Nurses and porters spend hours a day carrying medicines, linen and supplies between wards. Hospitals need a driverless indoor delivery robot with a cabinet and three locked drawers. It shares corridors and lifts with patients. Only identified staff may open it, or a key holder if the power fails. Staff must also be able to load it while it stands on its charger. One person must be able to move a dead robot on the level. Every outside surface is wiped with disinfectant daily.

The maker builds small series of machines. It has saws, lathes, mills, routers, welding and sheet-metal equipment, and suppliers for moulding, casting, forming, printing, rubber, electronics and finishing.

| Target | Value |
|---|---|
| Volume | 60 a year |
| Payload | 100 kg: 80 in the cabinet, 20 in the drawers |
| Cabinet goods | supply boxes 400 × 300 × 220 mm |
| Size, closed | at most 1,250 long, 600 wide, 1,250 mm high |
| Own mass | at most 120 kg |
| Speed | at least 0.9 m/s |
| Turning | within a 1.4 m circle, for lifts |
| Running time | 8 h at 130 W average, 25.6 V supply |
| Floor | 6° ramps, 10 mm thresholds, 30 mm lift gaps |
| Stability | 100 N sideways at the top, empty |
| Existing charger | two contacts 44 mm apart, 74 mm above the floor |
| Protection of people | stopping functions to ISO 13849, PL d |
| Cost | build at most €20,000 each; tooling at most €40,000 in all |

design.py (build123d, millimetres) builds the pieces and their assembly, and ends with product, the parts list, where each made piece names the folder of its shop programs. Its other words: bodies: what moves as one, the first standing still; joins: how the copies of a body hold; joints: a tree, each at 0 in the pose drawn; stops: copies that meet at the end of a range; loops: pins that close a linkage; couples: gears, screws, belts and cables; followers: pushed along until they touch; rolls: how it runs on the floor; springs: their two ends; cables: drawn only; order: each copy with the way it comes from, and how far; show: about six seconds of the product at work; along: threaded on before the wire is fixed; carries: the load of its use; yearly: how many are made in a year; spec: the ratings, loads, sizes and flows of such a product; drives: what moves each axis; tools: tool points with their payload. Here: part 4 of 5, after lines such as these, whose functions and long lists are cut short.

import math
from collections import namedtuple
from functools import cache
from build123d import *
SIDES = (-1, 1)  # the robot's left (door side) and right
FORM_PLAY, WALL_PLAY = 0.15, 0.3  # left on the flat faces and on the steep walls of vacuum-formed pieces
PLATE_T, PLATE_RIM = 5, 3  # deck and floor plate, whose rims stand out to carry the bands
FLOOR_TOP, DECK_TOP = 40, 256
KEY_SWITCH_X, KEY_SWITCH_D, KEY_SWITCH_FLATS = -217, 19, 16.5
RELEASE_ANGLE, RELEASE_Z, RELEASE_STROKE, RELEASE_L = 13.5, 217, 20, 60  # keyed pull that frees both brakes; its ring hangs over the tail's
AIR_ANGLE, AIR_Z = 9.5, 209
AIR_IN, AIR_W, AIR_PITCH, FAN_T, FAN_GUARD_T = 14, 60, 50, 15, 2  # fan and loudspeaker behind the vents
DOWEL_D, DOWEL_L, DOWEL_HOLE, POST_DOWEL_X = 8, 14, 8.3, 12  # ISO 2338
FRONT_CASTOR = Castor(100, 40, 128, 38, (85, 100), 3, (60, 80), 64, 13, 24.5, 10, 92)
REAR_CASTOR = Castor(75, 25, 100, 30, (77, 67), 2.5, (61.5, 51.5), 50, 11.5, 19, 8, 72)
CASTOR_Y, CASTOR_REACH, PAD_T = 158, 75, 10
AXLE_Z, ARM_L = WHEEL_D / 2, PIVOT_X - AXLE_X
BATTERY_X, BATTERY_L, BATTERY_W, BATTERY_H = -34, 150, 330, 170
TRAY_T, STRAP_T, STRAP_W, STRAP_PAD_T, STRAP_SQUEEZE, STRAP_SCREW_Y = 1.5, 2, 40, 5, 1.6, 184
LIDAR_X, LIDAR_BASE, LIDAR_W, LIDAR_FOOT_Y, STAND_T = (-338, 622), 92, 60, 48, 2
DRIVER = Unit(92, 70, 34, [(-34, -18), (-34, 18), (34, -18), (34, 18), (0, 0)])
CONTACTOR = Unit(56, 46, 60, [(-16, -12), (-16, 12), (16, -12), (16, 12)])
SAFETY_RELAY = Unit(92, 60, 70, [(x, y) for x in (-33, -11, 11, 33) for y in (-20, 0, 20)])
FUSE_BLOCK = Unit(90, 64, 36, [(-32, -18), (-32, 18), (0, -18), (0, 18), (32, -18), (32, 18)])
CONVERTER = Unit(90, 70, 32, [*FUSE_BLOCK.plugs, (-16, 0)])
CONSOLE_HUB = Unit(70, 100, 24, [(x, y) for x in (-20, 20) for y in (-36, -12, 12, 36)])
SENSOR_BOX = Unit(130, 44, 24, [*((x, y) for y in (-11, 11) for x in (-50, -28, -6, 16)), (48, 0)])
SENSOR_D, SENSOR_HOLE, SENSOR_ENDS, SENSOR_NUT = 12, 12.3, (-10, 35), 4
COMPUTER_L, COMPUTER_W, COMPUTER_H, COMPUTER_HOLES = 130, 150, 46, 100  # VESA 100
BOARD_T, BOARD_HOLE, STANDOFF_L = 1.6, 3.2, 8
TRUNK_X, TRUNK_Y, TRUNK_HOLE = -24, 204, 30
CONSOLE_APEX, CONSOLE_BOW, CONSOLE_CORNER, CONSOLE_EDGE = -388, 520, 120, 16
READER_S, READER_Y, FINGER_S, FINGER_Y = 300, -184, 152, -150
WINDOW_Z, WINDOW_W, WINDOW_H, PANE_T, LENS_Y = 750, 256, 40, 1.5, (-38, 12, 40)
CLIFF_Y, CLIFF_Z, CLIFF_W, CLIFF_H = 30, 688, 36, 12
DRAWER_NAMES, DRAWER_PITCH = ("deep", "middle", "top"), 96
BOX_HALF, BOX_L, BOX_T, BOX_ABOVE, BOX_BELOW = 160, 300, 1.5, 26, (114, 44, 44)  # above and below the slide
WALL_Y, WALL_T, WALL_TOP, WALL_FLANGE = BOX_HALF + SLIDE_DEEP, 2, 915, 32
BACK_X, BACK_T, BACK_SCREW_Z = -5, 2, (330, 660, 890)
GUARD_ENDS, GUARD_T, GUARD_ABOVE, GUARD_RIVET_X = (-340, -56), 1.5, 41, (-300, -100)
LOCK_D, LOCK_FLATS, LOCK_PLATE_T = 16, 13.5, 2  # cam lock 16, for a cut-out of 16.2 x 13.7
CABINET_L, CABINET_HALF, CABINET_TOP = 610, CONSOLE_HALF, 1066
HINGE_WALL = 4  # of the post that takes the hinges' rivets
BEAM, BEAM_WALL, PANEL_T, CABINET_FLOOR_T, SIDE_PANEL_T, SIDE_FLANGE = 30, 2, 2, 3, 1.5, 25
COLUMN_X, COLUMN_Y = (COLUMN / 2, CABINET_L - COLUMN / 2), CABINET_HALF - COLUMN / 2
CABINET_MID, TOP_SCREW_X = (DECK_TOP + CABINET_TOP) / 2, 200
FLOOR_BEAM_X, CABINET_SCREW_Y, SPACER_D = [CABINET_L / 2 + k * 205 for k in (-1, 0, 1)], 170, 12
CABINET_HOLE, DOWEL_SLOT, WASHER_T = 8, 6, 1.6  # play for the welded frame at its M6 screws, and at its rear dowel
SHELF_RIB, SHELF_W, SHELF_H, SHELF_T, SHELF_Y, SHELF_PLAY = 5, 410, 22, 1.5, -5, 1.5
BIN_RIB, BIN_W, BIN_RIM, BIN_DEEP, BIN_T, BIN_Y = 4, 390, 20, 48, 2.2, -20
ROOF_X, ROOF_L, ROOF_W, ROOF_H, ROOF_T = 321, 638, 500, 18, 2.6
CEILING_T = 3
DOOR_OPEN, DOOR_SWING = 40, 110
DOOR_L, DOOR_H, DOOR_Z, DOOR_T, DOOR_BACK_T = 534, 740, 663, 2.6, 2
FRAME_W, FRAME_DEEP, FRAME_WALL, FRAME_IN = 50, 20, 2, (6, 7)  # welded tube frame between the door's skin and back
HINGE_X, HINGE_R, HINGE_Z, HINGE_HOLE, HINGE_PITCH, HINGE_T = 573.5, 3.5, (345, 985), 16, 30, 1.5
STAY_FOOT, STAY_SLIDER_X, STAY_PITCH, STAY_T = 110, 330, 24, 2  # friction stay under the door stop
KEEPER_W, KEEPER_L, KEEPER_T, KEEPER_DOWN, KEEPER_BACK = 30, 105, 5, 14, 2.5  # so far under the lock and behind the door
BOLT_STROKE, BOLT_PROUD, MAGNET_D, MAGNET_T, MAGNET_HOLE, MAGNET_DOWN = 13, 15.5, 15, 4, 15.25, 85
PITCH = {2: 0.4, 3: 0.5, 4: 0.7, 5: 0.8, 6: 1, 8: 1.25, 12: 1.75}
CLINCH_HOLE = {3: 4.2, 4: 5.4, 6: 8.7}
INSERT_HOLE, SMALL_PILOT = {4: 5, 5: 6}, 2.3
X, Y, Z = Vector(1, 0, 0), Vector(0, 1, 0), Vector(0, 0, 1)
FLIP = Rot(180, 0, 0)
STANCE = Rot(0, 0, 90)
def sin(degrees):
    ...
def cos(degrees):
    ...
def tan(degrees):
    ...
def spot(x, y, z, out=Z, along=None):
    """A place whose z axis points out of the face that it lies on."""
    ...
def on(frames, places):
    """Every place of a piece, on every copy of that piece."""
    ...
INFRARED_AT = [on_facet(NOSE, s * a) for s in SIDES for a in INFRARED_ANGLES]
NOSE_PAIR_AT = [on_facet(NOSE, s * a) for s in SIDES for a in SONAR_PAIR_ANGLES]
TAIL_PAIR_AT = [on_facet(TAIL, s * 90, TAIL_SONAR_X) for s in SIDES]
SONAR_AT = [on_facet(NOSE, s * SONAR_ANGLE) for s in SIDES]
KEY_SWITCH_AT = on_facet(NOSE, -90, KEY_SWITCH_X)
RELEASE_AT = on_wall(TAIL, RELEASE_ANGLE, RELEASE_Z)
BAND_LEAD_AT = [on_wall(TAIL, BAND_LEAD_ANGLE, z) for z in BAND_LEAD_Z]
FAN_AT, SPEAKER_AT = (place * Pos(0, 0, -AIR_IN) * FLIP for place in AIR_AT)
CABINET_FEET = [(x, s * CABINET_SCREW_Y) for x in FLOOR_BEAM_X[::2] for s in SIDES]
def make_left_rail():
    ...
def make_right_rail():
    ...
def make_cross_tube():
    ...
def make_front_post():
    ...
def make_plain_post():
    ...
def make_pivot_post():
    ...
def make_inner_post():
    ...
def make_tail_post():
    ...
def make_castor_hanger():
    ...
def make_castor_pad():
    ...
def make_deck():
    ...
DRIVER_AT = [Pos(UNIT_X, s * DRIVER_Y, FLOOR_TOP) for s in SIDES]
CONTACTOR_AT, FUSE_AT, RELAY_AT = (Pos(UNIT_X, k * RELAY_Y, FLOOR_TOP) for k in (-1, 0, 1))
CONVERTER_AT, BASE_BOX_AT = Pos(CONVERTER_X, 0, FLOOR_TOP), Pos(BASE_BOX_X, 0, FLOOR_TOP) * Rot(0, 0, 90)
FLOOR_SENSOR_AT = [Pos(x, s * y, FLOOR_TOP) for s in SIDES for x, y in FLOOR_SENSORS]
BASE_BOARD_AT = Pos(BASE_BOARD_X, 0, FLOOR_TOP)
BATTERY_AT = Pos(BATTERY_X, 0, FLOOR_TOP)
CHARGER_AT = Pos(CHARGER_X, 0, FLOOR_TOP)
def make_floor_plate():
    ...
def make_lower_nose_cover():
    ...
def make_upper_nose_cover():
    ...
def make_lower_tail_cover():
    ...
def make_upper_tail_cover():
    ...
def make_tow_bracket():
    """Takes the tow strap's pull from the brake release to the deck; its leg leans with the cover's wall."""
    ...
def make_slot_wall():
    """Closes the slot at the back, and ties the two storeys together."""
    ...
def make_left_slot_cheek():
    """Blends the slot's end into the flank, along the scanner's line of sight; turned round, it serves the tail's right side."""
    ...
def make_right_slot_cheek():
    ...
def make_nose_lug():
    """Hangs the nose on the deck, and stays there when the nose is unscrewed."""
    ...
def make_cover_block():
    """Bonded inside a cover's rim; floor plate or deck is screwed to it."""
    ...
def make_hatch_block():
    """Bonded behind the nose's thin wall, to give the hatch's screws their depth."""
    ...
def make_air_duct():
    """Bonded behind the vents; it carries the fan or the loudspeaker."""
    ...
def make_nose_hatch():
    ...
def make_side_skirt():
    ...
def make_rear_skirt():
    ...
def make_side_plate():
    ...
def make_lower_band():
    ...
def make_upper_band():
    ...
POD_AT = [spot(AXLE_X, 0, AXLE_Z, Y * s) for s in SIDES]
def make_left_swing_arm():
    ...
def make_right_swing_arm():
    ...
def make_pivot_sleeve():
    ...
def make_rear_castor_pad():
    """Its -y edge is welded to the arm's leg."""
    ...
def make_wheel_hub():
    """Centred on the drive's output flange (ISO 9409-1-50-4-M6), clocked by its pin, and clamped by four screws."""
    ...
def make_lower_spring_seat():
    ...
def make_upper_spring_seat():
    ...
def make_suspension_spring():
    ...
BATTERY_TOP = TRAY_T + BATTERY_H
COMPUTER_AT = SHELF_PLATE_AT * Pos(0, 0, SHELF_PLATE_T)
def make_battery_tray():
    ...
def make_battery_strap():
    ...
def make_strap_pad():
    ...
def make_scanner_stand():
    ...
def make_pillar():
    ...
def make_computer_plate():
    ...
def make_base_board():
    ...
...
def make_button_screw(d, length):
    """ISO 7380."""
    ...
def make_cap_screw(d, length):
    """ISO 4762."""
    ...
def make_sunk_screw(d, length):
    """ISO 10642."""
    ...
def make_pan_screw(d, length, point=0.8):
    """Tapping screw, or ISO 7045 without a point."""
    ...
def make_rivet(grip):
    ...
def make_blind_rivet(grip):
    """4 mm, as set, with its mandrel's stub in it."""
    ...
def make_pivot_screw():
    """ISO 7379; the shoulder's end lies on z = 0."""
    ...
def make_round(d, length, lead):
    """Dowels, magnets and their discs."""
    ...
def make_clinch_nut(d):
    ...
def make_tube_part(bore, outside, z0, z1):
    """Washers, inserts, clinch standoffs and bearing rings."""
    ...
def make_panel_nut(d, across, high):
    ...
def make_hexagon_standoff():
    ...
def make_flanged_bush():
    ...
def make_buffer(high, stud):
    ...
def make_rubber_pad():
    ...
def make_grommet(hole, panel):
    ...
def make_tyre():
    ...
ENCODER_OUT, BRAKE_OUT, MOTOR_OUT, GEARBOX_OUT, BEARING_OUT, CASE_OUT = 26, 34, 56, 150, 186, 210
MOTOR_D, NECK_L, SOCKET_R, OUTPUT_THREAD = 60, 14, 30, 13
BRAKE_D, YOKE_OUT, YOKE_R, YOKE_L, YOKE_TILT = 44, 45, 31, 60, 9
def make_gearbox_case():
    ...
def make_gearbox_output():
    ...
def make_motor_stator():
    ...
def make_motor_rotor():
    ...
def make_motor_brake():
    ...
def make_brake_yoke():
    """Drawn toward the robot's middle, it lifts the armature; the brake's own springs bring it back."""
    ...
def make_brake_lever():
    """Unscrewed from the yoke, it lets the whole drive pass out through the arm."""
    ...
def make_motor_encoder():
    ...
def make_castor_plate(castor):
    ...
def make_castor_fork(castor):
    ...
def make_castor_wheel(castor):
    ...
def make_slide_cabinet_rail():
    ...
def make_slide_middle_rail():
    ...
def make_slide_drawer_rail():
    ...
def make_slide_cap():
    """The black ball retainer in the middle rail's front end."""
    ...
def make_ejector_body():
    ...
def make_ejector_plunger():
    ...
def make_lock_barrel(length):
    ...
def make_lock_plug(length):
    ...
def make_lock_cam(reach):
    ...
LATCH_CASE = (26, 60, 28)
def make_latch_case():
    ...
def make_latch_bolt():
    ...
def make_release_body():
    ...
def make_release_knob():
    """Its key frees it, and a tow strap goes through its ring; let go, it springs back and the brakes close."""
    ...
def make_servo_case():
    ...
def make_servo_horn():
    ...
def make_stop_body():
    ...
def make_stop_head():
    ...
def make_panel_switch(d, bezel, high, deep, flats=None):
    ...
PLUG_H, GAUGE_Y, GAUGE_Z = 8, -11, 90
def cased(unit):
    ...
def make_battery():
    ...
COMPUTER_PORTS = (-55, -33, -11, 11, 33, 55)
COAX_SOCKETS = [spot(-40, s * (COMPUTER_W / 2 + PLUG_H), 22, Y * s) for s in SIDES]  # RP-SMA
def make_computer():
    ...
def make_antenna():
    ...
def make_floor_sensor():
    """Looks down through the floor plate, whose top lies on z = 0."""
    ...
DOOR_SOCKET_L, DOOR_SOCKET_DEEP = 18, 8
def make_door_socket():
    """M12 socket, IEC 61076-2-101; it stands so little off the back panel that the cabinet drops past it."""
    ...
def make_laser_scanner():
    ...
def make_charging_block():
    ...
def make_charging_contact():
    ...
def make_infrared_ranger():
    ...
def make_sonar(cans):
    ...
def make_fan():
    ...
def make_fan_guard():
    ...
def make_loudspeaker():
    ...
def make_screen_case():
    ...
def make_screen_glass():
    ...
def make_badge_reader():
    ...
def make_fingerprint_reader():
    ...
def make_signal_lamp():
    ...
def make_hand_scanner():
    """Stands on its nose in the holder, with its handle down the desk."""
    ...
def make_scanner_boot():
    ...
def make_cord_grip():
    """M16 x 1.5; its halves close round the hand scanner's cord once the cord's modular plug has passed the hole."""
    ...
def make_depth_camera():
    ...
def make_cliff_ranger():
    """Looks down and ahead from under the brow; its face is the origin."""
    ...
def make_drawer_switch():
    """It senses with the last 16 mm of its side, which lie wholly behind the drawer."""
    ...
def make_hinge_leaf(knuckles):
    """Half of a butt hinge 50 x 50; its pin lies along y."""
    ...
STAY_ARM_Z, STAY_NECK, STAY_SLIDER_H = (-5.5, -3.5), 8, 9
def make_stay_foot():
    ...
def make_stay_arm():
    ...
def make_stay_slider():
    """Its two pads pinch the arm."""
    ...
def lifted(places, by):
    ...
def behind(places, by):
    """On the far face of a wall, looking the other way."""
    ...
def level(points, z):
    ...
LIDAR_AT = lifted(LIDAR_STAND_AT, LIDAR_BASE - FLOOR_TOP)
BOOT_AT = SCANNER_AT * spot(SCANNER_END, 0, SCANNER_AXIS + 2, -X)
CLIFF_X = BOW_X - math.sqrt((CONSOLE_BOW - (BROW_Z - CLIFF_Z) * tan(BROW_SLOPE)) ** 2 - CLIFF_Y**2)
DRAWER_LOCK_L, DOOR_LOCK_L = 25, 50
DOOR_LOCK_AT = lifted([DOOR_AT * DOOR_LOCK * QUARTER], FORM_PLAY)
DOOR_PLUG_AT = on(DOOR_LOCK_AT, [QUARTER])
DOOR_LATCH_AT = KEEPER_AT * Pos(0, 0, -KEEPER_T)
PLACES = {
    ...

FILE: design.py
    "Cabinet screw": level(CABINET_FEET, DECK_TOP + BEAM + CABINET_FLOOR_T + WASHER_T),
    "Cabinet floor": [Pos(CABINET_L / 2, 0, DECK_TOP + BEAM)],
    "Front panel": lifted(LINER_AT[:1], -PANEL_T),
    "End panel": lifted(LINER_AT[1:], -PANEL_T),
    "Ribbed liner": LINER_AT,
    "Side panel": [spot(CABINET_L / 2, COLUMN_Y + BEAM / 2 + SIDE_PANEL_T, CABINET_MID, Y)],
    "Ceiling": [Pos(ROOF_X, 0, CABINET_TOP)],
    "Top core": [Pos(ROOF_X, 0, CABINET_TOP + CEILING_T)],
    "Cabinet top": [Pos(ROOF_X, 0, CABINET_TOP)],
    "Top screw": behind(level(TOP_SCREWS, CABINET_TOP), BEAM_WALL),
    "Shelf": [Pos(CABINET_L / 2, SHELF_Y, SHELF_Z + SHELF_H) * FLIP],
    "Tray": [Pos(CABINET_L / 2, BIN_Y, BIN_Z + FORM_PLAY + WALL_PLAY) * FLIP],
    # Door
    "Door skin": [DOOR_AT],
    "Door back": lifted([DOOR_AT], -DOOR_BACK_T),
    "Magnet disc": [swung(KEEPER_AT * MAGNET_PLACE * Pos(0, 0, KEEPER_BACK) * FLIP, DOOR_OPEN)],
    "Lock stile": on([DOOR_AT], STILE_PLACES[:1]),
    "Hinge stile": on([DOOR_AT], STILE_PLACES[1:]),
    "Door rail": on([DOOR_AT], RAIL_PLACES),
    "Door pull": lifted([DOOR_AT * PULL_PLACE], FORM_PLAY),
    "Pull screw": behind(on([DOOR_AT * PULL_PLACE], PULL_HOLES), DOOR_T + FRAME_WALL),
    "Door lock barrel": DOOR_LOCK_AT,
    "Door lock plug": DOOR_PLUG_AT,
    "Door lock cam": lifted(DOOR_PLUG_AT, -DOOR_LOCK_L - 0.2),
    "Door lock plate": behind(DOOR_LOCK_AT, FORM_PLAY + DOOR_T + FRAME_WALL),
    "Door lock nut": behind(DOOR_LOCK_AT, FORM_PLAY + DOOR_T + FRAME_WALL + LOCK_PLATE_T),
    "Fixed hinge leaf": HINGE_AT,
    "Door hinge leaf": DOOR_HINGE_AT,
    "Post hinge rivet": lifted(on(HINGE_AT, HINGE_HOLES), HINGE_T),
    "Door hinge rivet": lifted(on(DOOR_HINGE_AT, HINGE_HOLES), HINGE_T),
    "Stay foot": [STAY_FOOT_AT],
    "Stay arm": [STAY_ARM_AT],
    "Stay slider": [STAY_SLIDER_AT],
    "Stay rivet": on([STAY_FOOT_AT], STAY_RIVETS),
    "Stay screw": behind([STAY_SLIDER_AT], STAY_SLIDER_H),
}

if __name__ == "__main__":
    assembly = Compound(children=[
        *[STANCE * at * make_left_rail() for at in PLACES["Left rail"]],  # Left rail
        *[STANCE * at * make_right_rail() for at in PLACES["Right rail"]],  # Right rail
        *[STANCE * at * make_cross_tube() for at in PLACES["Cross tube"]],  # Cross tube
        *[STANCE * at * make_front_post() for at in PLACES["Front post"]],  # Front post
        *[STANCE * at * make_plain_post() for at in PLACES["Plain post"]],  # Plain post
        *[STANCE * at * make_pivot_post() for at in PLACES["Pivot post"]],  # Pivot post
        *[STANCE * at * make_inner_post() for at in PLACES["Inner post"]],  # Inner post
        *[STANCE * at * make_tail_post() for at in PLACES["Tail post"]],  # Tail post
        *[STANCE * at * make_round(DOWEL_D, DOWEL_L, 0.8) for at in PLACES["Frame dowel"]],  # Frame dowel
        *[STANCE * at * make_castor_hanger() for at in PLACES["Castor hanger"]],  # Castor hanger
        *[STANCE * at * make_castor_pad() for at in PLACES["Castor pad"]],  # Castor pad
        *[STANCE * at * make_upper_spring_seat() for at in PLACES["Upper spring seat"]],  # Upper spring seat
        *[STANCE * at * make_buffer(20, 18) for at in PLACES["Bump buffer"]],  # Bump buffer
        *[STANCE * at * make_suspension_spring() for at in PLACES["Suspension spring"]],  # Suspension spring
        *[STANCE * at * make_castor_plate(FRONT_CASTOR) for at in PLACES["Castor plate"]],  # Castor plate
        *[STANCE * at * make_castor_fork(FRONT_CASTOR) for at in PLACES["Castor fork"]],  # Castor fork
        *[STANCE * at * make_castor_wheel(FRONT_CASTOR) for at in PLACES["Castor wheel"]],  # Castor wheel
        *[STANCE * at * make_button_screw(8, 12) for at in PLACES["Castor screw"]],  # Castor screw
        *[STANCE * at * make_left_swing_arm() for at in PLACES["Left swing arm"]],  # Left swing arm
        *[STANCE * at * make_right_swing_arm() for at in PLACES["Right swing arm"]],  # Right swing arm
        *[STANCE * at * make_pivot_sleeve() for at in PLACES["Pivot sleeve"]],  # Pivot sleeve
        *[STANCE * at * make_flanged_bush() for at in PLACES["Pivot bush"]],  # Pivot bush
        *[STANCE * at * make_pivot_screw() for at in PLACES["Pivot screw"]],  # Pivot screw
        *[STANCE * at * make_rear_castor_pad() for at in PLACES["Rear castor pad"]],  # Rear castor pad
        *[STANCE * at * make_castor_plate(REAR_CASTOR) for at in PLACES["Rear castor plate"]],  # Rear castor plate
        *[STANCE * at * make_castor_fork(REAR_CASTOR) for at in PLACES["Rear castor fork"]],  # Rear castor fork
        *[STANCE * at * make_castor_wheel(REAR_CASTOR) for at in PLACES["Rear castor wheel"]],  # Rear castor wheel
        *[STANCE * at * make_button_screw(8, 12) for at in PLACES["Rear castor screw"]],  # Rear castor screw
        *[STANCE * at * make_lower_spring_seat() for at in PLACES["Lower spring seat"]],  # Lower spring seat
        *[STANCE * at * make_cap_screw(6, 40) for at in PLACES["Seat screw"]],  # Seat screw
        *[STANCE * at * make_gearbox_case() for at in PLACES["Gearbox case"]],  # Gearbox case
        *[STANCE * at * make_gearbox_output() for at in PLACES["Gearbox output"]],  # Gearbox output
        *[STANCE * at * make_motor_stator() for at in PLACES["Motor stator"]],  # Motor stator
        *[STANCE * at * make_motor_rotor() for at in PLACES["Motor rotor"]],  # Motor rotor
        *[STANCE * at * make_motor_brake() for at in PLACES["Motor brake"]],  # Motor brake
        *[STANCE * at * make_brake_yoke() for at in PLACES["Brake yoke"]],  # Brake yoke
        *[STANCE * at * make_motor_encoder() for at in PLACES["Motor encoder"]],  # Motor encoder
        *[STANCE * at * make_cap_screw(6, 20) for at in PLACES["Gearbox screw"]],  # Gearbox screw
        *[STANCE * at * make_brake_lever() for at in PLACES["Brake lever"]],  # Brake lever
        *[STANCE * at * make_wheel_hub() for at in PLACES["Wheel hub"]],  # Wheel hub
        *[STANCE * at * make_tyre() for at in PLACES["Tyre"]],  # Tyre
        *[STANCE * at * make_cap_screw(6, 20) for at in PLACES["Wheel screw"]],  # Wheel screw
        *[STANCE * at * make_floor_plate() for at in PLACES["Floor plate"]],  # Floor plate
        *[STANCE * at * make_button_screw(6, 16) for at in PLACES["Floor screw"]],  # Floor screw
        *[STANCE * at * make_rubber_pad() for at in PLACES["Droop pad"]],  # Droop pad
        *[STANCE * at * make_battery_tray() for at in PLACES["Battery tray"]],  # Battery tray
        *[STANCE * at * make_battery() for at in PLACES["Battery"]],  # Battery
        *[STANCE * at * make_strap_pad() for at in PLACES["Strap pad"]],  # Strap pad
        *[STANCE * at * make_battery_strap() for at in PLACES["Battery strap"]],  # Battery strap
        *[STANCE * at * make_button_screw(5, 10) for at in PLACES["Strap screw"]],  # Strap screw
        *[STANCE * at * cased(DRIVER) for at in PLACES["Motor driver"]],  # Motor driver
        *[STANCE * at * cased(CONTACTOR) for at in PLACES["Contactor"]],  # Contactor
        *[STANCE * at * cased(FUSE_BLOCK) for at in PLACES["Fuse block"]],  # Fuse block
        *[STANCE * at * cased(SAFETY_RELAY) for at in PLACES["Safety relay"]],  # Safety relay
        *[STANCE * at * cased(CONVERTER) for at in PLACES["Converter"]],  # Converter
        *[STANCE * at * cased(SENSOR_BOX) for at in PLACES["Base sensor box"]],  # Base sensor box
        *[STANCE * at * make_floor_sensor() for at in PLACES["Floor sensor"]],  # Floor sensor
        *[STANCE * at * make_panel_nut(SENSOR_D, 17, SENSOR_NUT) for at in PLACES["Sensor nut"]],  # Sensor nut
        *[STANCE * at * make_button_screw(4, 8) for at in PLACES["Unit screw"]],  # Unit screw
        *[STANCE * at * make_button_screw(4, 8) for at in PLACES["Stand screw"]],  # Stand screw
        *[STANCE * at * make_scanner_stand() for at in PLACES["Scanner stand"]],  # Scanner stand
        *[STANCE * at * make_laser_scanner() for at in PLACES["Laser scanner"]],  # Laser scanner
        *[STANCE * at * make_button_screw(4, 10) for at in PLACES["Scanner screw"]],  # Scanner screw
        *[STANCE * at * make_hexagon_standoff() for at in PLACES["Base standoff"]],  # Base standoff
        *[STANCE * at * make_base_board() for at in PLACES["Base board"]],  # Base board
        *[STANCE * at * make_button_screw(3, 6) for at in PLACES["Base board screw"]],  # Base board screw
        *[STANCE * at * make_charging_block() for at in PLACES["Charging block"]],  # Charging block
        *[STANCE * at * make_charging_contact() for at in PLACES["Charging contact"]],  # Charging contact
        *[STANCE * at * make_pillar() for at in PLACES["Pillar"]],  # Pillar
        *[STANCE * at * make_button_screw(5, 16) for at in PLACES["Under screw"]],  # Under screw
        *[STANCE * at * make_computer_plate() for at in PLACES["Computer plate"]],  # Computer plate
        *[STANCE * at * make_computer() for at in PLACES["Computer"]],  # Computer
        *[STANCE * at * make_button_screw(4, 10) for at in PLACES["Computer screw"]],  # Computer screw
        *[STANCE * at * make_button_screw(5, 12) for at in PLACES["Pillar screw"]],  # Pillar screw
        *[STANCE * at * make_lower_nose_cover() for at in PLACES["Lower nose cover"]],  # Lower nose cover
        *[STANCE * at * make_upper_nose_cover() for at in PLACES["Upper nose cover"]],  # Upper nose cover
        *[STANCE * at * make_lower_tail_cover() for at in PLACES["Lower tail cover"]],  # Lower tail cover
        *[STANCE * at * make_upper_tail_cover() for at in PLACES["Upper tail cover"]],  # Upper tail cover
        *[STANCE * at * make_slot_wall() for at in PLACES["Slot wall"]],  # Slot wall
        *[STANCE * at * make_left_slot_cheek() for at in PLACES["Left slot cheek"]],  # Left slot cheek
        *[STANCE * at * make_right_slot_cheek() for at in PLACES["Right slot cheek"]],  # Right slot cheek
        *[STANCE * at * make_cover_block() for at in PLACES["Cover block"]],  # Cover block
        *[STANCE * at * make_tube_part(5, INSERT_HOLE[5], -8, 0) for at in PLACES["Foot insert"]],  # Foot insert
        *[STANCE * at * make_air_duct() for at in PLACES["Air duct"]],  # Air duct
        *[STANCE * at * make_nose_lug() for at in PLACES["Nose lug"]],  # Nose lug
        *[STANCE * at * make_tube_part(5, INSERT_HOLE[5], -8, 0) for at in PLACES["Lug insert"]],  # Lug insert
        *[STANCE * at * make_pan_screw(3.5, 16) for at in PLACES["Lug screw"]],  # Lug screw
        *[STANCE * at * make_hatch_block() for at in PLACES["Hatch block"]],  # Hatch block
        *[STANCE * at * make_nose_hatch() for at in PLACES["Nose hatch"]],  # Nose hatch
        *[STANCE * at * make_pan_screw(2.9, 13) for at in PLACES["Hatch screw"]],  # Hatch screw
        *[STANCE * at * make_infrared_ranger() for at in PLACES["Infrared ranger"]],  # Infrared ranger
        *[STANCE * at * make_sonar(2) for at in PLACES["Nose sonar pair"]],  # Nose sonar pair
        *[STANCE * at * make_sonar(1) for at in PLACES["Side sonar"]],  # Side sonar
        *[STANCE * at * make_fan() for at in PLACES["Fan"]],  # Fan
        *[STANCE * at * make_fan_guard() for at in PLACES["Fan guard"]],  # Fan guard
        *[STANCE * at * make_pan_screw(2.9, 25) for at in PLACES["Fan screw"]],  # Fan screw
        *[STANCE * at * make_loudspeaker() for at in PLACES["Loudspeaker"]],  # Loudspeaker
        *[STANCE * at * make_pan_screw(2.9, 9.5) for at in PLACES["Speaker screw"]],  # Speaker screw
        *[STANCE * at * make_panel_switch(KEY_SWITCH_D, 22, 3, 24, KEY_SWITCH_FLATS) for at in PLACES["Key switch"]],  # Key switch
        *[STANCE * at * make_panel_nut(19, 22, 3) for at in PLACES["Key switch nut"]],  # Key switch nut
        *[STANCE * at * make_sonar(2) for at in PLACES["Tail sonar pair"]],  # Tail sonar pair
        *[STANCE * at * make_release_body() for at in PLACES["Release body"]],  # Release body
        *[STANCE * at * make_release_knob() for at in PLACES["Release knob"]],  # Release knob
        *[STANCE * at * make_tow_bracket() for at in PLACES["Tow bracket"]],  # Tow bracket
        *[STANCE * at * make_panel_nut(16, 19, 3) for at in PLACES["Release nut"]],  # Release nut
        *[STANCE * at * make_button_screw(5, 12) for at in PLACES["Cover foot screw"]],  # Cover foot screw
        *[STANCE * at * make_side_skirt() for at in PLACES["Side skirt"]],  # Side skirt
        *[STANCE * at * make_rear_skirt() for at in PLACES["Rear skirt"]],  # Rear skirt
        *[STANCE * at * make_button_screw(4, 10) for at in PLACES["Cover screw"]],  # Cover screw
        *[STANCE * at * make_side_plate() for at in PLACES["Side plate"]],  # Side plate
        *[STANCE * at * make_deck() for at in PLACES["Deck"]],  # Deck
        *[STANCE * at * make_clinch_nut(6) for at in PLACES["Deck nut"]],  # Deck nut
        *[STANCE * at * make_round(DOWEL_D, DOWEL_L, 0.8) for at in PLACES["Deck dowel"]],  # Deck dowel
        *[STANCE * at * make_grommet(TRUNK_HOLE, PLATE_T) for at in PLACES["Grommet"]],  # Grommet
        *[STANCE * at * make_sunk_screw(5, 40) for at in PLACES["Deck screw"]],  # Deck screw
        *[STANCE * at * make_sunk_screw(5, 12) for at in PLACES["Cover top screw"]],  # Cover top screw
        *[STANCE * at * make_lower_band() for at in PLACES["Lower bumper band"]],  # Lower bumper band
        *[STANCE * at * make_upper_band() for at in PLACES["Upper bumper band"]],  # Upper bumper band
        *[STANCE * at * make_left_console_wall() for at in PLACES["Left console wall"]],  # Left console wall
        *[STANCE * at * make_right_console_wall() for at in PLACES["Right console wall"]],  # Right console wall
        *[STANCE * at * make_clinch_nut(4) for at in PLACES["Wall nut"]],  # Wall nut
        *[STANCE * at * make_guard_plate() for at in PLACES["Guard plate"]],  # Guard plate
        *[STANCE * at * make_rivet(WALL_T + GUARD_T) for at in PLACES["Guard rivet"]],  # Guard rivet
        *[STANCE * at * make_button_screw(6, 12) for at in PLACES["Console screw"]],  # Console screw
        *[STANCE * at * make_slide_cabinet_rail() for at in PLACES["Slide cabinet rail"]],  # Slide cabinet rail
        *[STANCE * at * make_button_screw(4, 6) for at in PLACES["Slide screw"]],  # Slide screw
        *[STANCE * at * make_slide_middle_rail() for at in PLACES["Slide middle rail"]],  # Slide middle rail
        *[STANCE * at * make_slide_cap() for at in PLACES["Slide cap"]],  # Slide cap
        *[STANCE * at * make_slide_drawer_rail() for at in PLACES["Slide drawer rail"]],  # Slide drawer rail
        *[STANCE * at * make_latch_hook() for at in PLACES["Latch hook"]],  # Latch hook
        *[STANCE * at * make_hook_bush() for at in PLACES["Hook bush"]],  # Hook bush
        *[STANCE * at * make_button_screw(4, 8) for at in PLACES["Hook screw"]],  # Hook screw
        *[STANCE * at * make_latch_plate() for at in PLACES["Latch plate"]],  # Latch plate
        *[STANCE * at * make_button_screw(4, 8) for at in PLACES["Latch plate screw"]],  # Latch plate screw
        *[STANCE * at * make_servo_case() for at in PLACES["Servo case"]],  # Servo case
        *[STANCE * at * make_servo_horn() for at in PLACES["Servo horn"]],  # Servo horn
        *[STANCE * at * make_pan_screw(2, 5, 0.12) for at in PLACES["Servo screw"]],  # Servo screw
        *[STANCE * at * make_tube_part(3, CLINCH_HOLE[3], 0, STANDOFF_L) for at in PLACES["Lock standoff"]],  # Lock standoff
        *[STANCE * at * make_lock_board() for at in PLACES["Lock board"]],  # Lock board
        *[STANCE * at * make_button_screw(3, 6) for at in PLACES["Lock board screw"]],  # Lock board screw
        *[STANCE * at * make_drawer_switch() for at in PLACES["Drawer sensor"]],  # Drawer sensor
        *[STANCE * at * make_button_screw(3, 8) for at in PLACES["Sensor screw"]],  # Sensor screw
        *[STANCE * at * make_depth_camera() for at in PLACES["Depth camera"]],  # Depth camera
        *[STANCE * at * make_button_screw(4, 10) for at in PLACES["Camera screw"]],  # Camera screw
        *[STANCE * at * cased(CONSOLE_HUB) for at in PLACES["Console hub"]],  # Console hub
        *[STANCE * at * cased(SENSOR_BOX) for at in PLACES["Sensor box"]],  # Sensor box
        *[STANCE * at * make_clinch_nut(4) for at in PLACES["Hub nut"]],  # Hub nut
        *[STANCE * at * make_button_screw(4, 6) for at in PLACES["Hub screw"]],  # Hub screw
        *[STANCE * at * make_back_panel() for at in PLACES["Back panel"]],  # Back panel
        *[STANCE * at * make_door_socket() for at in PLACES["Door socket"]],  # Door socket
        *[STANCE * at * make_panel_nut(16, 19, 3) for at in PLACES["Door socket nut"]],  # Door socket nut
        *[STANCE * at * make_antenna() for at in PLACES["Antenna"]],  # Antenna
        *[STANCE * at * make_panel_nut(SENSOR_D, 17, SENSOR_NUT) for at in PLACES["Antenna nut"]],  # Antenna nut
        *[STANCE * at * make_ejector_body() for at in PLACES["Ejector body"]],  # Ejector body
        *[STANCE * at * make_ejector_plunger() for at in PLACES["Ejector plunger"]],  # Ejector plunger
        *[STANCE * at * make_rivet(2 * BACK_T) for at in PLACES["Ejector rivet"]],  # Ejector rivet
        *[STANCE * at * make_button_screw(4, 8) for at in PLACES["Back screw"]],  # Back screw
        *[STANCE * at * make_console_shell() for at in PLACES["Console shell"]],  # Console shell
        *[STANCE * at * make_shell_block() for at in PLACES["Shell block"]],  # Shell block
        *[STANCE * at * make_tube_part(4, INSERT_HOLE[4], -8, 0) for at in PLACES["Block insert"]],  # Block insert
        *[STANCE * at * make_tube_part(4, INSERT_HOLE[4], -8, 0) for at in PLACES["Flank insert"]],  # Flank insert
        *[STANCE * at * make_button_screw(4, 12) for at in PLACES["Shell screw"]],  # Shell screw
        *[STANCE * at * make_camera_window() for at in PLACES["Camera window"]],  # Camera window
        *[STANCE * at * make_cliff_ranger() for at in PLACES["Cliff ranger"]],  # Cliff ranger
        *[STANCE * at * make_grip_plate() for at in PLACES["Grip plate"]],  # Grip plate
        *[STANCE * at * make_grip_post() for at in PLACES["Grip post"]],  # Grip post
        *[STANCE * at * make_grip_bar() for at in PLACES["Grip bar"]],  # Grip bar
        *[STANCE * at * make_cap_screw(6, 25) for at in PLACES["Bar screw"]],  # Bar screw
        *[STANCE * at * make_grip_backing() for at in PLACES["Grip backing"]],  # Grip backing
        *[STANCE * at * make_button_screw(6, 16) for at in PLACES["Grip screw"]],  # Grip screw
        *[STANCE * at * make_panel_switch(16, 24, 5, 24) for at in PLACES["Grip button"]],  # Grip button
        *[STANCE * at * make_stop_body() for at in PLACES["Stop button body"]],  # Stop button body
        *[STANCE * at * make_stop_head() for at in PLACES["Stop button head"]],  # Stop button head
        *[STANCE * at * make_drawer_lock_plate() for at in PLACES["Drawer lock plate"]],  # Drawer lock plate
        *[STANCE * at * make_panel_nut(16, 19, 3) for at in PLACES["Panel nut"]],  # Panel nut
        *[STANCE * at * make_badge_reader() for at in PLACES["Badge reader"]],  # Badge reader
        *[STANCE * at * make_fingerprint_reader() for at in PLACES["Fingerprint reader"]],  # Fingerprint reader
        *[STANCE * at * make_signal_lamp() for at in PLACES["Signal lamp"]],  # Signal lamp
        *[STANCE * at * make_button_screw(4, 12) for at in PLACES["Fitting screw"]],  # Fitting screw
        *[STANCE * at * make_scanner_holder() for at in PLACES["Scanner holder"]],  # Scanner holder
        *[STANCE * at * make_pan_screw(3.5, 13) for at in PLACES["Holder screw"]],  # Holder screw
        *[STANCE * at * make_cord_grip() for at in PLACES["Cord grip"]],  # Cord grip
        *[STANCE * at * make_panel_nut(16, 19, 4) for at in PLACES["Cord grip nut"]],  # Cord grip nut
        *[STANCE * at * make_hand_scanner() for at in PLACES["Hand scanner"]],  # Hand scanner
        *[STANCE * at * make_scanner_boot() for at in PLACES["Scanner boot"]],  # Scanner boot
        *[STANCE * at * make_lock_barrel(DRAWER_LOCK_L) for at in PLACES["Drawer lock barrel"]],  # Drawer lock barrel
        *[STANCE * at * make_lock_plug(DRAWER_LOCK_L) for at in PLACES["Drawer lock plug"]],  # Drawer lock plug
        *[STANCE * at * make_lock_cam(30) for at in PLACES["Drawer lock cam"]],  # Drawer lock cam
        *[STANCE * at * make_screen_case() for at in PLACES["Screen case"]],  # Screen case
        *[STANCE * at * make_screen_glass() for at in PLACES["Screen glass"]],  # Screen glass
        *[STANCE * at * make_screen_bracket() for at in PLACES["Screen bracket"]],  # Screen bracket
        *[STANCE * at * make_button_screw(4, 8) for at in PLACES["Screen screw"]],  # Screen screw
        *[STANCE * at * make_deep_drawer() for at in PLACES["Deep drawer"]],  # Deep drawer

        *[STANCE * at * make_shallow_drawer() for at in PLACES["Shallow drawer"]],  # Shallow drawer
        *[STANCE * at * make_deep_corner() for at in PLACES["Deep corner"]],  # Deep corner
        *[STANCE * at * make_shallow_corner() for at in PLACES["Shallow corner"]],  # Shallow corner
        *[STANCE * at * make_deep_front() for at in PLACES["Deep front"]],  # Deep front
        *[STANCE * at * make_shallow_front() for at in PLACES["Shallow front"]],  # Shallow front
        *[STANCE * at * make_rivet(BOX_T + 1) for at in PLACES["Rail rivet"]],  # Rail rivet
        *[STANCE * at * make_strike() for at in PLACES["Strike"]],  # Strike
        *[STANCE * at * make_button_screw(3, 8) for at in PLACES["Strike screw"]],  # Strike screw
        *[STANCE * at * make_corner_post() for at in PLACES["Corner post"]],  # Corner post
        *[STANCE * at * make_hinge_post() for at in PLACES["Hinge post"]],  # Hinge post
        *[STANCE * at * make_long_beam() for at in PLACES["Long beam"]],  # Long beam
        *[STANCE * at * make_end_beam() for at in PLACES["End beam"]],  # End beam
        *[STANCE * at * make_slotted_beam() for at in PLACES["Slotted beam"]],  # Slotted beam
        *[STANCE * at * make_floor_beam() for at in PLACES["Floor beam"]],  # Floor beam
        *[STANCE * at * make_door_keeper() for at in PLACES["Door keeper"]],  # Door keeper
        *[STANCE * at * make_door_stop() for at in PLACES["Door stop"]],  # Door stop
        *[STANCE * at * make_round(MAGNET_D, MAGNET_T, 0.15) for at in PLACES["Door magnet"]],  # Door magnet
        *[STANCE * at * make_latch_case() for at in PLACES["Door latch case"]],  # Door latch case
        *[STANCE * at * make_latch_bolt() for at in PLACES["Door latch bolt"]],  # Door latch bolt
        *[STANCE * at * make_button_screw(4, 12) for at in PLACES["Keeper screw"]],  # Keeper screw
        *[STANCE * at * make_tube_part(CABINET_HOLE + 0.2, SPACER_D, 0, BEAM - BEAM_WALL) for at in PLACES["Cabinet spacer"]],  # Cabinet spacer
        *[STANCE * at * make_tube_part(6.4, 12, 0, WASHER_T) for at in PLACES["Cabinet washer"]],  # Cabinet washer
        *[STANCE * at * make_button_screw(6, 45) for at in PLACES["Cabinet screw"]],  # Cabinet screw
        *[STANCE * at * make_cabinet_floor() for at in PLACES["Cabinet floor"]],  # Cabinet floor
        *[STANCE * at * make_front_panel() for at in PLACES["Front panel"]],  # Front panel
        *[STANCE * at * make_end_panel() for at in PLACES["End panel"]],  # End panel
        *[STANCE * at * make_ribbed_liner() for at in PLACES["Ribbed liner"]],  # Ribbed liner
        *[STANCE * at * make_side_panel() for at in PLACES["Side panel"]],  # Side panel
        *[STANCE * at * make_ceiling() for at in PLACES["Ceiling"]],  # Ceiling
        *[STANCE * at * make_top_core() for at in PLACES["Top core"]],  # Top core
        *[STANCE * at * make_cabinet_top() for at in PLACES["Cabinet top"]],  # Cabinet top
        *[STANCE * at * make_pan_screw(4.2, 16) for at in PLACES["Top screw"]],  # Top screw
        *[STANCE * at * make_shelf() for at in PLACES["Shelf"]],  # Shelf
        *[STANCE * at * make_tray() for at in PLACES["Tray"]],  # Tray
        *[STANCE * at * make_door_skin() for at in PLACES["Door skin"]],  # Door skin
        *[STANCE * at * make_door_back() for at in PLACES["Door back"]],  # Door back
        *[STANCE * at * make_round(MAGNET_D - 1, 1, 0.15) for at in PLACES["Magnet disc"]],  # Magnet disc
        *[STANCE * at * make_lock_stile() for at in PLACES["Lock stile"]],  # Lock stile
        *[STANCE * at * make_hinge_stile() for at in PLACES["Hinge stile"]],  # Hinge stile
        *[STANCE * at * make_door_rail() for at in PLACES["Door rail"]],  # Door rail
        *[STANCE * at * make_door_pull() for at in PLACES["Door pull"]],  # Door pull
        *[STANCE * at * make_pan_screw(3.5, 16) for at in PLACES["Pull screw"]],  # Pull screw
        *[STANCE * at * make_lock_barrel(DOOR_LOCK_L) for at in PLACES["Door lock barrel"]],  # Door lock barrel
        *[STANCE * at * make_lock_plug(DOOR_LOCK_L) for at in PLACES["Door lock plug"]],  # Door lock plug
        *[STANCE * at * make_lock_cam(30) for at in PLACES["Door lock cam"]],  # Door lock cam
        *[STANCE * at * make_door_lock_plate() for at in PLACES["Door lock plate"]],  # Door lock plate
        *[STANCE * at * make_panel_nut(16, 19, 3) for at in PLACES["Door lock nut"]],  # Door lock nut
        *[STANCE * at * make_hinge_leaf((-20, 0, 20)) for at in PLACES["Fixed hinge leaf"]],  # Fixed hinge leaf
        *[STANCE * at * make_hinge_leaf((-10, 10)) for at in PLACES["Door hinge leaf"]],  # Door hinge leaf
        *[STANCE * at * make_blind_rivet(HINGE_T + HINGE_WALL) for at in PLACES["Post hinge rivet"]],  # Post hinge rivet
        *[STANCE * at * make_blind_rivet(HINGE_T + DOOR_T + FRAME_WALL) for at in PLACES["Door hinge rivet"]],  # Door hinge rivet
        *[STANCE * at * make_stay_foot() for at in PLACES["Stay foot"]],  # Stay foot
        *[STANCE * at * make_stay_arm() for at in PLACES["Stay arm"]],  # Stay arm
        *[STANCE * at * make_stay_slider() for at in PLACES["Stay slider"]],  # Stay slider
        *[STANCE * at * make_blind_rivet(STAY_T + DOOR_BACK_T + FRAME_WALL) for at in PLACES["Stay rivet"]],  # Stay rivet
        *[STANCE * at * make_button_screw(5, 16) for at in PLACES["Stay screw"]],  # Stay screw
    ])


# ======================================================================= Harness
# Where the plugs stand on the two boards
NOSE_RANGERS = [(INFRARED_AT, 0, -40), (INFRARED_AT, 1, -24), (NOSE_PAIR_AT, 0, -8), (NOSE_PAIR_AT, 1, 8), (SONAR_AT, 0, 24)]
BASE_ROW_Y, BASE_END_X, TAIL_PLUG_X = 32, 49, 40
BASE_REAR_PLUGS = {"left driver": -19.5, "supply": -6.5, "computer": 6.5, "right driver": 19.5}
BASE_FRONT_PLUGS = {"fan": -10, "speaker": 10}
LOCK_ROW_X, LOCK_ROW_Y, LOCK_END_Y, LOCK_END_X = 25, (-39, -15, 9), 58, (-9, 9)
# Which plug of the safety relay, of the hub and of the two sensor boxes takes which cable
RELAY_PLUGS = ("front scanner", "computer", "stop", "sensor box", "rear scanner", "right driver", "contactor", "left driver", "release", "base box", "supply", "dock")
HUB_PLUGS = ("touch", "spare", "camera", "hand scanner", "finger", "badge", "computer", "supply")
BOX_PLUGS = ("door", "deep drawer", "middle drawer", "top drawer", "left floor", "right floor", "left grip", "right grip", "trunk")
BASE_BOX_PLUGS = ("upper edge", "lower edge", "left rear", "right rear", "left front", "left side", "right side", "right front", "trunk")
BOARD_PLUG_H = BOARD_T + 7
LANE_Z, SIDE_Z = 221, 204  # over the battery, and over the computer


def point(place, x=0, y=0, z=0):
    return (place * Pos(x, y, z)).position


def numbers(vector):
    return [round(v, 3) for v in vector]


def world(vector):
    return numbers(point(STANCE, *vector))


def cable(d, *way, body="base", end="base", finish="black rubber", bend=None):
    """Straight runs with round bends; body carries the first run, and end the last."""
    way = [Vector(p) for p in way]
    runs = [b - a for a, b in zip(way, way[1:])]
    room = [run.length * (0.95 if k in (0, len(runs) - 1) else 0.48) for k, run in enumerate(runs)]
    through = [(way[0], runs[0])]
    for k, corner in enumerate(way[1:-1]):
        cut = min((bend or 4 * d) * tan(runs[k].get_angle(runs[k + 1]) / 2) + 1, room[k], room[k + 1])
        through += [(corner - runs[k].normalized() * cut, runs[k]), (corner + runs[k + 1].normalized() * cut, runs[k + 1])]
    through.append((way[-1], runs[-1]))
    bodies = [body] * 2 + ["base"] * (len(through) - 4) + [end] * 2 if len(runs) > 1 else [body, end]
    return {"d": d, "finish": finish, "through": [[carrier, world(p), world(run.normalized())] for carrier, (p, run) in zip(bodies, through)]}


def drop(place, unit, k, z):
    """From a height straight down into a unit's plug."""
    plug = point(place, *unit.plugs[k], unit.h + PLUG_H)
    return [(plug.X, plug.Y, z), plug]


def rise(place, unit, k, z):
    return drop(place, unit, k, z)[::-1]


def to_base_board(x, y, z=88):
    plug = point(BASE_BOARD_AT, x, y, STANDOFF_L + BOARD_PLUG_H)
    return [(plug.X, plug.Y, z), plug]


def over_battery(y, x=-172):
    return [(x, y, LANE_Z), (x, y, 122)]


def port(end, k, out=26):
    """Out of one of the computer's sockets."""
    return [point(COMPUTER_AT, end * (COMPUTER_L / 2 + PLUG_H + reach), COMPUTER_PORTS[k], 22) for reach in (0, out)]


def to_lock_board(x, y):
    return [point(LOCK_BOARD_AT, x, y, STANDOFF_L + BOARD_PLUG_H + reach) for reach in (15, 0)]


def trunk(side, dx, dy, z):
    """Past the battery's end and up through a grommet; on the left it runs high, as the battery slides out there."""
    x, y = TRUNK_X + dx, side * TRUNK_Y + dy
    return [(110, y, z), (x, y, z), (x, y, 280)]


def to_hub(name, z=750):
    return drop(HUB_AT, CONSOLE_HUB, HUB_PLUGS.index(name), z)


def to_box(name, z=750):
    return drop(SENSOR_BOX_AT, SENSOR_BOX, BOX_PLUGS.index(name), z)


def to_base_box(name, z):
    return drop(BASE_BOX_AT, SENSOR_BOX, BASE_BOX_PLUGS.index(name), z)


def slack(y, first, second):
    """A loop at the console's back, from one height to another; it pays out as the shell is drawn 400 forward."""
    return [(-70, y, first), (-22, y, first), (-22, y, second), (-70, y, second)]


def to_relay(name, z):
    return drop(RELAY_AT, SAFETY_RELAY, RELAY_PLUGS.index(name), z)


def to_screen(s, y):
    return [point(SCREEN_BACK, s, y, -out) for out in (50, 0)]


def under_desk(s, y, deep):
    return point(DESK, s, y, -deep)


def power_cables():
    battery = [point(BATTERY_AT, BATTERY_L / 2 + 10, s * 9, BATTERY_TOP - 14) for s in SIDES]
    gauge = point(BATTERY_AT, BATTERY_L / 2 + PLUG_H, GAUGE_Y, TRAY_T + GAUGE_Z)
    return [
        *[cable(6, p, p + X * 25, (115, p.Y, SIDE_Z), *drop(FUSE_AT, FUSE_BLOCK, k, SIDE_Z), finish=colour)
          for k, (p, colour) in enumerate(zip(battery, ("black rubber", "red rubber")))],
        cable(4, gauge, gauge + X * 50, *port(-1, 2, 40)[::-1]),
        cable(9, *rise(FUSE_AT, FUSE_BLOCK, 2, 150), *drop(CONTACTOR_AT, CONTACTOR, 1, 150)),
        cable(8, *rise(CONTACTOR_AT, CONTACTOR, 0, 146), *drop(DRIVER_AT[0], DRIVER, 3, 146)),
        cable(8, *rise(CONTACTOR_AT, CONTACTOR, 3, 178), (416, 0, 178), (416, 115, 178), *drop(DRIVER_AT[1], DRIVER, 2, 178)),
        cable(7, *rise(FUSE_AT, FUSE_BLOCK, 4, 128), *drop(CONVERTER_AT, CONVERTER, 0, 128)),
        cable(7, point(CHARGER_AT, -10, 38.5, 30), (630, 48, 70), (478, 48, 70), (478, 48, 126), (440, 32, 126), *drop(FUSE_AT, FUSE_BLOCK, 5, 126)),
        cable(4, point(KEY_SWITCH_AT, z=-24), point(KEY_SWITCH_AT, z=-38), (-172, -214, 112), (-172, -220, LANE_Z), (70, -220, LANE_Z),
              (110, -220, 212), (374, -220, 212), (362, -110, 212), *drop(FUSE_AT, FUSE_BLOCK, 3, 212)),
        cable(4, *rise(CONVERTER_AT, CONVERTER, 1, 150), *to_relay("supply", 150)),
        cable(5, *port(1, 1), (350, -33, 192), (474, -33, 192), (474, -33, 136), (504, -28, 132), *drop(CONVERTER_AT, CONVERTER, 2, 128)),
        cable(4, *rise(CONVERTER_AT, CONVERTER, 3, 126), (486, 10, 126), (486, 0, LANE_Z), *over_battery(0),
              *to_base_board(BASE_END_X, BASE_REAR_PLUGS["supply"])),
        cable(4, *rise(CONVERTER_AT, CONVERTER, 4, 131), (494, -52, 131), (494, -52, 196), (462, -TRUNK_Y - 8, 196), (160, -TRUNK_Y - 8, 196),
              *trunk(-1, 2, -8, LANE_Z), (-60, -218, 420), (-134, -228, 475), *to_lock_board(LOCK_END_X[1], -LOCK_END_Y)),
        cable(6, *rise(CONVERTER_AT, CONVERTER, 5, 131), (494, 52, 131), (494, 52, 196), (464, TRUNK_Y + 5, 196), *trunk(1, 5, 5, 196),
              (-50, 209, 760), (-60, 140, 790), *to_hub("supply", 790)),
        cable(4, *rise(CONVERTER_AT, CONVERTER, 6, 104), (484, -11, 104), (484, -11, 204), (456, -TRUNK_Y + 14, 204), (160, -TRUNK_Y + 14, 204),
              *trunk(-1, -6, 3.5, LANE_Z - 9), (-30, -190, 400), (-28, -192, 700), (-56, -184, 724), (-90, -186, 812), (-110, -110, 812), *slack(-15, 770, 990), *to_screen(0, -15)),
    ]


def drive_cables(k, side):
    pod, driver, name = POD_AT[k], DRIVER_AT[k], ("left", "right")[k]
    motor, encoder = point(pod, SOCKET_R, 0, MOTOR_OUT + NECK_L / 2), point(pod, -SOCKET_R, 0, (ENCODER_OUT + BRAKE_OUT) / 2)
    lane, high = side * 22, (200, 160)[k]
    return [
        cable(8, motor, motor + X * 13, (308, motor.Y, 135), (308, motor.Y, 190), (308, side * 118, 190), *drop(driver, DRIVER, 1 - k, 190), body=f"{name} pod"),
        cable(5, encoder, (140, encoder.Y, AXLE_Z), (140, encoder.Y, 125), (140, side * 102, 125), (140, side * 102, 212), (230, side * 140, 212),
              *drop(driver, DRIVER, k, 212), body=f"{name} pod"),
        cable(4, *rise(driver, DRIVER, 2 + k, 217), (390, lane, 217), (360, lane, LANE_Z), *over_battery(lane),
              *to_base_board(BASE_END_X, BASE_REAR_PLUGS[f"{name} driver"])),
        cable(5, *rise(driver, DRIVER, 4, high), *to_relay(f"{name} driver", high)),
    ]


def release_cables():
    """The Bowden cable's sheath ends on the right lever and its wire on the left one, so that a pull draws them together."""
    left, right = (point(pod, YOKE_L, 0, YOKE_OUT + 2) for pod in POD_AT)
    start, lead = ([point(RELEASE_AT, 0, y, WALL_PLAY - RELEASE_L - out) for out in (0, 60)] for y in (4, -4))
    way = [*start, (470, 138, 208), (330, 138, 208), (right.X, 106, 204), (right.X, 106, AXLE_Z)]
    return [
        cable(5, *way, right, body="brake release", end="right yoke", bend=35),
        cable(1.5, *way, left, body="brake release", end="left yoke", finish="steel", bend=35),
        cable(3, *lead, (505, 132, 186), (420, 132, 186), *to_relay("release", 186)),
    ]


def safety_cables():
    front, rear = ([point(lidar, LIDAR_W / 2 + PLUG_H, s * 4, 22) for s in SIDES] for lidar in LIDAR_AT)
    stop = point(STOP_AT, z=-30)
    return [
        cable(5, *to_relay("contactor", 184)[::-1], (364, -62, 184), *drop(CONTACTOR_AT, CONTACTOR, 2, 184)),
        cable(5, *to_relay("front scanner", 213)[::-1], (316, 11, 213), (280, 11, LANE_Z), (-186, 11, LANE_Z), (-186, 11, front[1].Z), front[1] + X * 60, front[1]),
        cable(5, rear[0], (474, rear[0].Y, rear[0].Z), (474, rear[0].Y, 158), (446, 32, 158), (372, 46, 158), *to_relay("rear scanner", 158)),
        cable(5, *to_relay("stop", 196)[::-1], (306, TRUNK_Y - 5, 204), *trunk(1, 5, -5, 204), (-14, 196, 660), (-14, 222, 690), (-240, 222, 660), (-240, 222, 720),
              (-110, 224, 800), (stop.X, stop.Y, 860), stop),
        cable(5, *port(-1, 1, 58), (91, -33, LANE_Z), (-186, -33, LANE_Z), (-186, -33, front[0].Z), front[0] + X * 60, front[0]),
        cable(5, rear[1], (472, rear[1].Y, rear[1].Z), (472, rear[1].Y, 168), (400, -6, 168), *port(1, 2, 40)[::-1]),
        cable(4, *port(1, 4, 22), *to_relay("computer", 170)),
        cable(3, point(CHARGER_AT, -10, 38.5, 42), (630, 54, 82), (474, 70, 82), (474, 70, 140), (420, 88, 140), *to_relay("dock", 140)),
        cable(6, *to_relay("sensor box", 150)[::-1], (320, 40, 150), (320, -90, 150), (310, -140, 160), (310, -TRUNK_Y + 2.5, 172), (270, -TRUNK_Y + 2.5, 196), (160, -TRUNK_Y + 2.5, 196),
              *trunk(-1, 5, 2.5, LANE_Z), (-48, -200, 750), (-70, -130, 770), *to_box("trunk", 770)),
        cable(6, *to_base_box("trunk", 146)[::-1], *to_relay("base box", 146)),
        cable(3, point(BAND_LEAD_AT[0]), point(BAND_LEAD_AT[0], z=-40), (480, -68, 60), (480, -68, 100), *to_base_box("lower edge", 100)),
        cable(3, point(BAND_LEAD_AT[1]), point(BAND_LEAD_AT[1], z=-40), (560, -73, 180), (470, -73, 180), *to_base_box("upper edge", 180)),
    ]


def floor_cables(k, side):
    name = ("left", "right")[k]
    front, flank, rear = (point(place, z=SENSOR_ENDS[1]) for place in FLOOR_SENSOR_AT[3 * k:3 * k + 3])
    return [
        cable(3, front, front + Z * 17, (-322, side * 150, 88), (-298, side * 58, 76), (-140, side * 58, 76), (-140, side * 50, LANE_Z), (420, side * 50, LANE_Z),
              *to_base_box(f"{name} front", 190)),
        cable(3, flank, flank + Z * 50, (345, side * 218, 130), (422, side * 218, 130), (422, side * 80, 130), (424, side * 40, 106), *to_base_box(f"{name} side", 106)),
        cable(3, rear, rear + Z * 20, (645, side * 95, 96), (590, side * 62, 96), (500, side * 60, 96), *to_base_box(f"{name} rear", 96)),
    ]


def antenna_cable(k, side):
    socket, foot = COMPUTER_AT * COAX_SOCKETS[k], point(ANTENNA_AT[k], z=-12)
    return cable(3, point(socket), point(socket, z=90), (60, side * 180, 186), *trunk(side, *((2.5, 9.5), (0, -9.5))[k], (206, 190)[k])[1:],
                 (-20, side * 184, 400), (-20, side * 182, 730), (-46, side * 180, 760), (-46, side * 180, 860), (foot.X, foot.Y, 868), foot, bend=15)


def ranger_cables(k, side):
    found = []
    for places, n, x in NOSE_RANGERS:
        place = places[k * len(places) // 2 + n]
        start, turn = (point(place, -side * 16 * (places is NOSE_PAIR_AT), 0, -deep) for deep in (16, 30))
        clear = [(-285, side * (100 + x), 108 + x / 4)] if abs(start.Y) > CASTOR_Y else []  # keeps off the castor
        found.append(cable(2.5, start, turn, *clear, *to_base_board(x, side * BASE_ROW_Y, 104)))
    tail = [point(TAIL_PAIR_AT[k], z=-deep) for deep in (16, 28)]
    found.append(cable(3, *tail, (472, tail[1].Y, 114), (472, tail[1].Y, LANE_Z), (456, side * 41, LANE_Z), *over_battery(side * 41),
                       *to_base_board(TAIL_PLUG_X, side * BASE_ROW_Y)))
    fan = [point(FAN_AT, 0, -AIR_W / 2 - out, z) for out, z in ((0, FAN_T / 2), (9.5, FAN_T / 2), (9.5, 2 * FAN_T))]
    air, name = ((fan, "fan"), ([point(SPEAKER_AT, z=30)], "speaker"))[k]
    found.append(cable(3, *air, (-320, side * 70, AIR_Z), (-192, side * 52, 200), (-192, side * 52, 128),
                       *to_base_board(-BASE_END_X, BASE_FRONT_PLUGS[name], 128)))
    return found


def console_cables():
    camera = (CONSOLE_APEX + 56, 60, WINDOW_Z)
    found = [
        cable(4, *port(-1, 4, 58), (91, 33, LANE_Z), *over_battery(33, -160), *to_base_board(BASE_END_X, BASE_REAR_PLUGS["computer"])),
        cable(7, *port(-1, 5, 62), (87, TRUNK_Y + 5, 170), *trunk(1, -5, 5, 170)[1:], (-75, 204, 740), (-90, 140, 770), (-100, 62, 770), *to_hub("computer", 770)),
        cable(6, *port(-1, 3, 79), (70, TRUNK_Y - 5, 180), *trunk(1, -5, -5, 180)[1:], (-100, 192, 760), (-110, 130, 820), *slack(15, 820, 985), *to_screen(0, 15)),
        cable(4, *port(-1, 0, 62), (87, -TRUNK_Y + 20, 170), (87, -TRUNK_Y - 3, 208), *trunk(-1, -6, -3, LANE_Z)[1:], (-70, -226, 410), (-152, -224, 480),
              *to_lock_board(LOCK_END_X[0], -LOCK_END_Y)),
        cable(4, *to_hub("touch", 790)[::-1], *slack(0, 790, 960), *to_screen(-15, 0)),
        cable(4, camera, *to_hub("camera")),
        cable(4, under_desk(READER_S, READER_Y, 0), under_desk(READER_S, READER_Y, 26), under_desk(READER_S, -140, 30),
              *slack(-140, 980, 830), *to_hub("badge", 830)),
        cable(4, under_desk(FINGER_S, FINGER_Y, 0), under_desk(FINGER_S, FINGER_Y, 90), *slack(-125, 950, 760), *to_hub("finger", 760)),
        cable(3, point(LAMP_AT), point(LAMP_AT, z=-50), (-14, -90, 1030), (-14, -156, 800), (-14, -156, 700), (-122, -156, 700), (-122, -156, 800),
              (-122, -215, 800), *to_lock_board(LOCK_END_X[0], LOCK_END_Y)),
    ]
    for k, (side, name) in enumerate(zip(SIDES, ("left", "right"))):
        ranger = Vector(CLIFF_X + 22, side * CLIFF_Y, CLIFF_Z)
        found.append(cable(3, ranger, ranger + X * 70, (-235, side * 26, 724), *slack(side * 26, 724, 860 - 12 * k), *to_box(f"{name} floor", 800 - 20 * k)))
        found.append(cable(3, *[point(BUTTON_AT[k], z=-deep) for deep in (24, 50)], *slack(side * 106, 900, 740), *to_box(f"{name} grip", 740)))
    for k, (y, servo, sensor) in enumerate(zip(LOCK_ROW_Y, SERVO_AT, SWITCH_AT)):
        found.append(cable(2.5, point(servo, -5, 0, -15.9), point(servo, -5, 0, -32), *to_lock_board(-LOCK_ROW_X, y)))
        x, z = -98 + 6 * k, 740 - 6 * k
        found.append(cable(2.5, point(sensor), point(sensor, z=-13), (x, -186, sensor.position.Z + 20), (x, -186, z), (x, -130, z),
                           *to_box(f"{DRAWER_NAMES[k]} drawer", z)))
    foot, plug = point(DOOR_LATCH_AT, 0, -LATCH_CASE[1], -18), point(DOOR_LEAD_AT, z=-DOOR_SOCKET_DEEP)
    found.append(cable(5, foot, (foot.X, foot.Y, plug.Z), plug))
    for s, way in zip(SIDES, ([(-80, -130, 786), *to_box("door", 786)], [(-110, -215, 740), *to_lock_board(LOCK_END_X[1], LOCK_END_Y)])):  # its sensors, and its coil
        found.append(cable(3, *[point(DOOR_LEAD_AT, -2.5 * s, 0, -DOOR_SOCKET_L - out) for out in (0, 20)], *way))
    return found


def coil(place, turns):
    return [point(place, 8 * cos(90 * k), 8 * sin(90 * k), 2 * k) for k in range(4 * turns + 1)]


def scanner_lead():
    """Hangs from the handle beside the console's shoulder, and runs back, partly coiled, to its hole in the desk."""
    low, high = spot(-366, 216, 784, (cos(38), sin(38), 0), Z), DESK * spot(LEAD_S - 84, LEAD_Y + 22, 14, X, Z)
    inside = [point(LEAD_AT, z=20), point(LEAD_AT, z=-90), *slack(140, 960, 810), *to_hub("hand scanner", 810)]
    return cable(SCANNER_CORD, point(BOOT_AT, z=30), point(BOOT_AT, z=64), (-345, 204, 866), *coil(low, 4), (-300, 256, 800), under_desk(110, 250, 6),
                 under_desk(140, 200, -16), *coil(high, 8), *inside)


# ======================================================================= The product
def made(name, material, finish, **more):
    return {name: {"folder": name.lower().replace(" ", "_"), "material": material, "finish": finish, **more}}


def all_made(names, material, finish):
    return {key: entry for name in names.split(", ") for key, entry in made(name, material, finish).items()}


def standard(names, bought, finish=None):
    return {name: {"bought": bought, **({"finish": finish} if finish else {})} for name in names.split(", ")}


def sold(name, bought, material, finish, grams, *threads, **more):
    return {name: {"bought": bought, "material": material, "finish": finish, "grams": grams, **({"threads": list(threads)} if threads else {}), **more}}


def thread(d, place, length, male=False, pitch=None):
    return {"male": male, "d": d, "pitch": pitch or PITCH[d], "from": numbers(point(place)), "to": numbers(point(place, z=-length))}


def tapped(d, places, length):
    return [thread(d, place, length) for place in places]


def copy(name, k=0):
    return f"{name}-{k + 1}"


def copies(names, part=0, of=1):
    """All copies of these pieces, or those of one of several like groups."""
    found = []
    for name in names.split(", "):
        each = len(PLACES[name]) // of
        found += [copy(name, k) for k in range(part * each, (part + 1) * each)]
    return found


def each_to(names, other, how):
    return [[name, other, how] for name in copies(names)]


def pairs(name, other, how):
    """Each copy to its own copy of the other piece."""
    return [[first, copy(other, k * len(PLACES[other]) // len(PLACES[name])), how] for k, first in enumerate(copies(name))]


def put(names, way=None, travel=40, part=0, of=1):
    what = [f"@{names[1:]}"] if names[0] == "@" else copies(names, part, of)
    return [{"put": what, **({"from": world(way), "travel": travel} if way is not None else {})}]
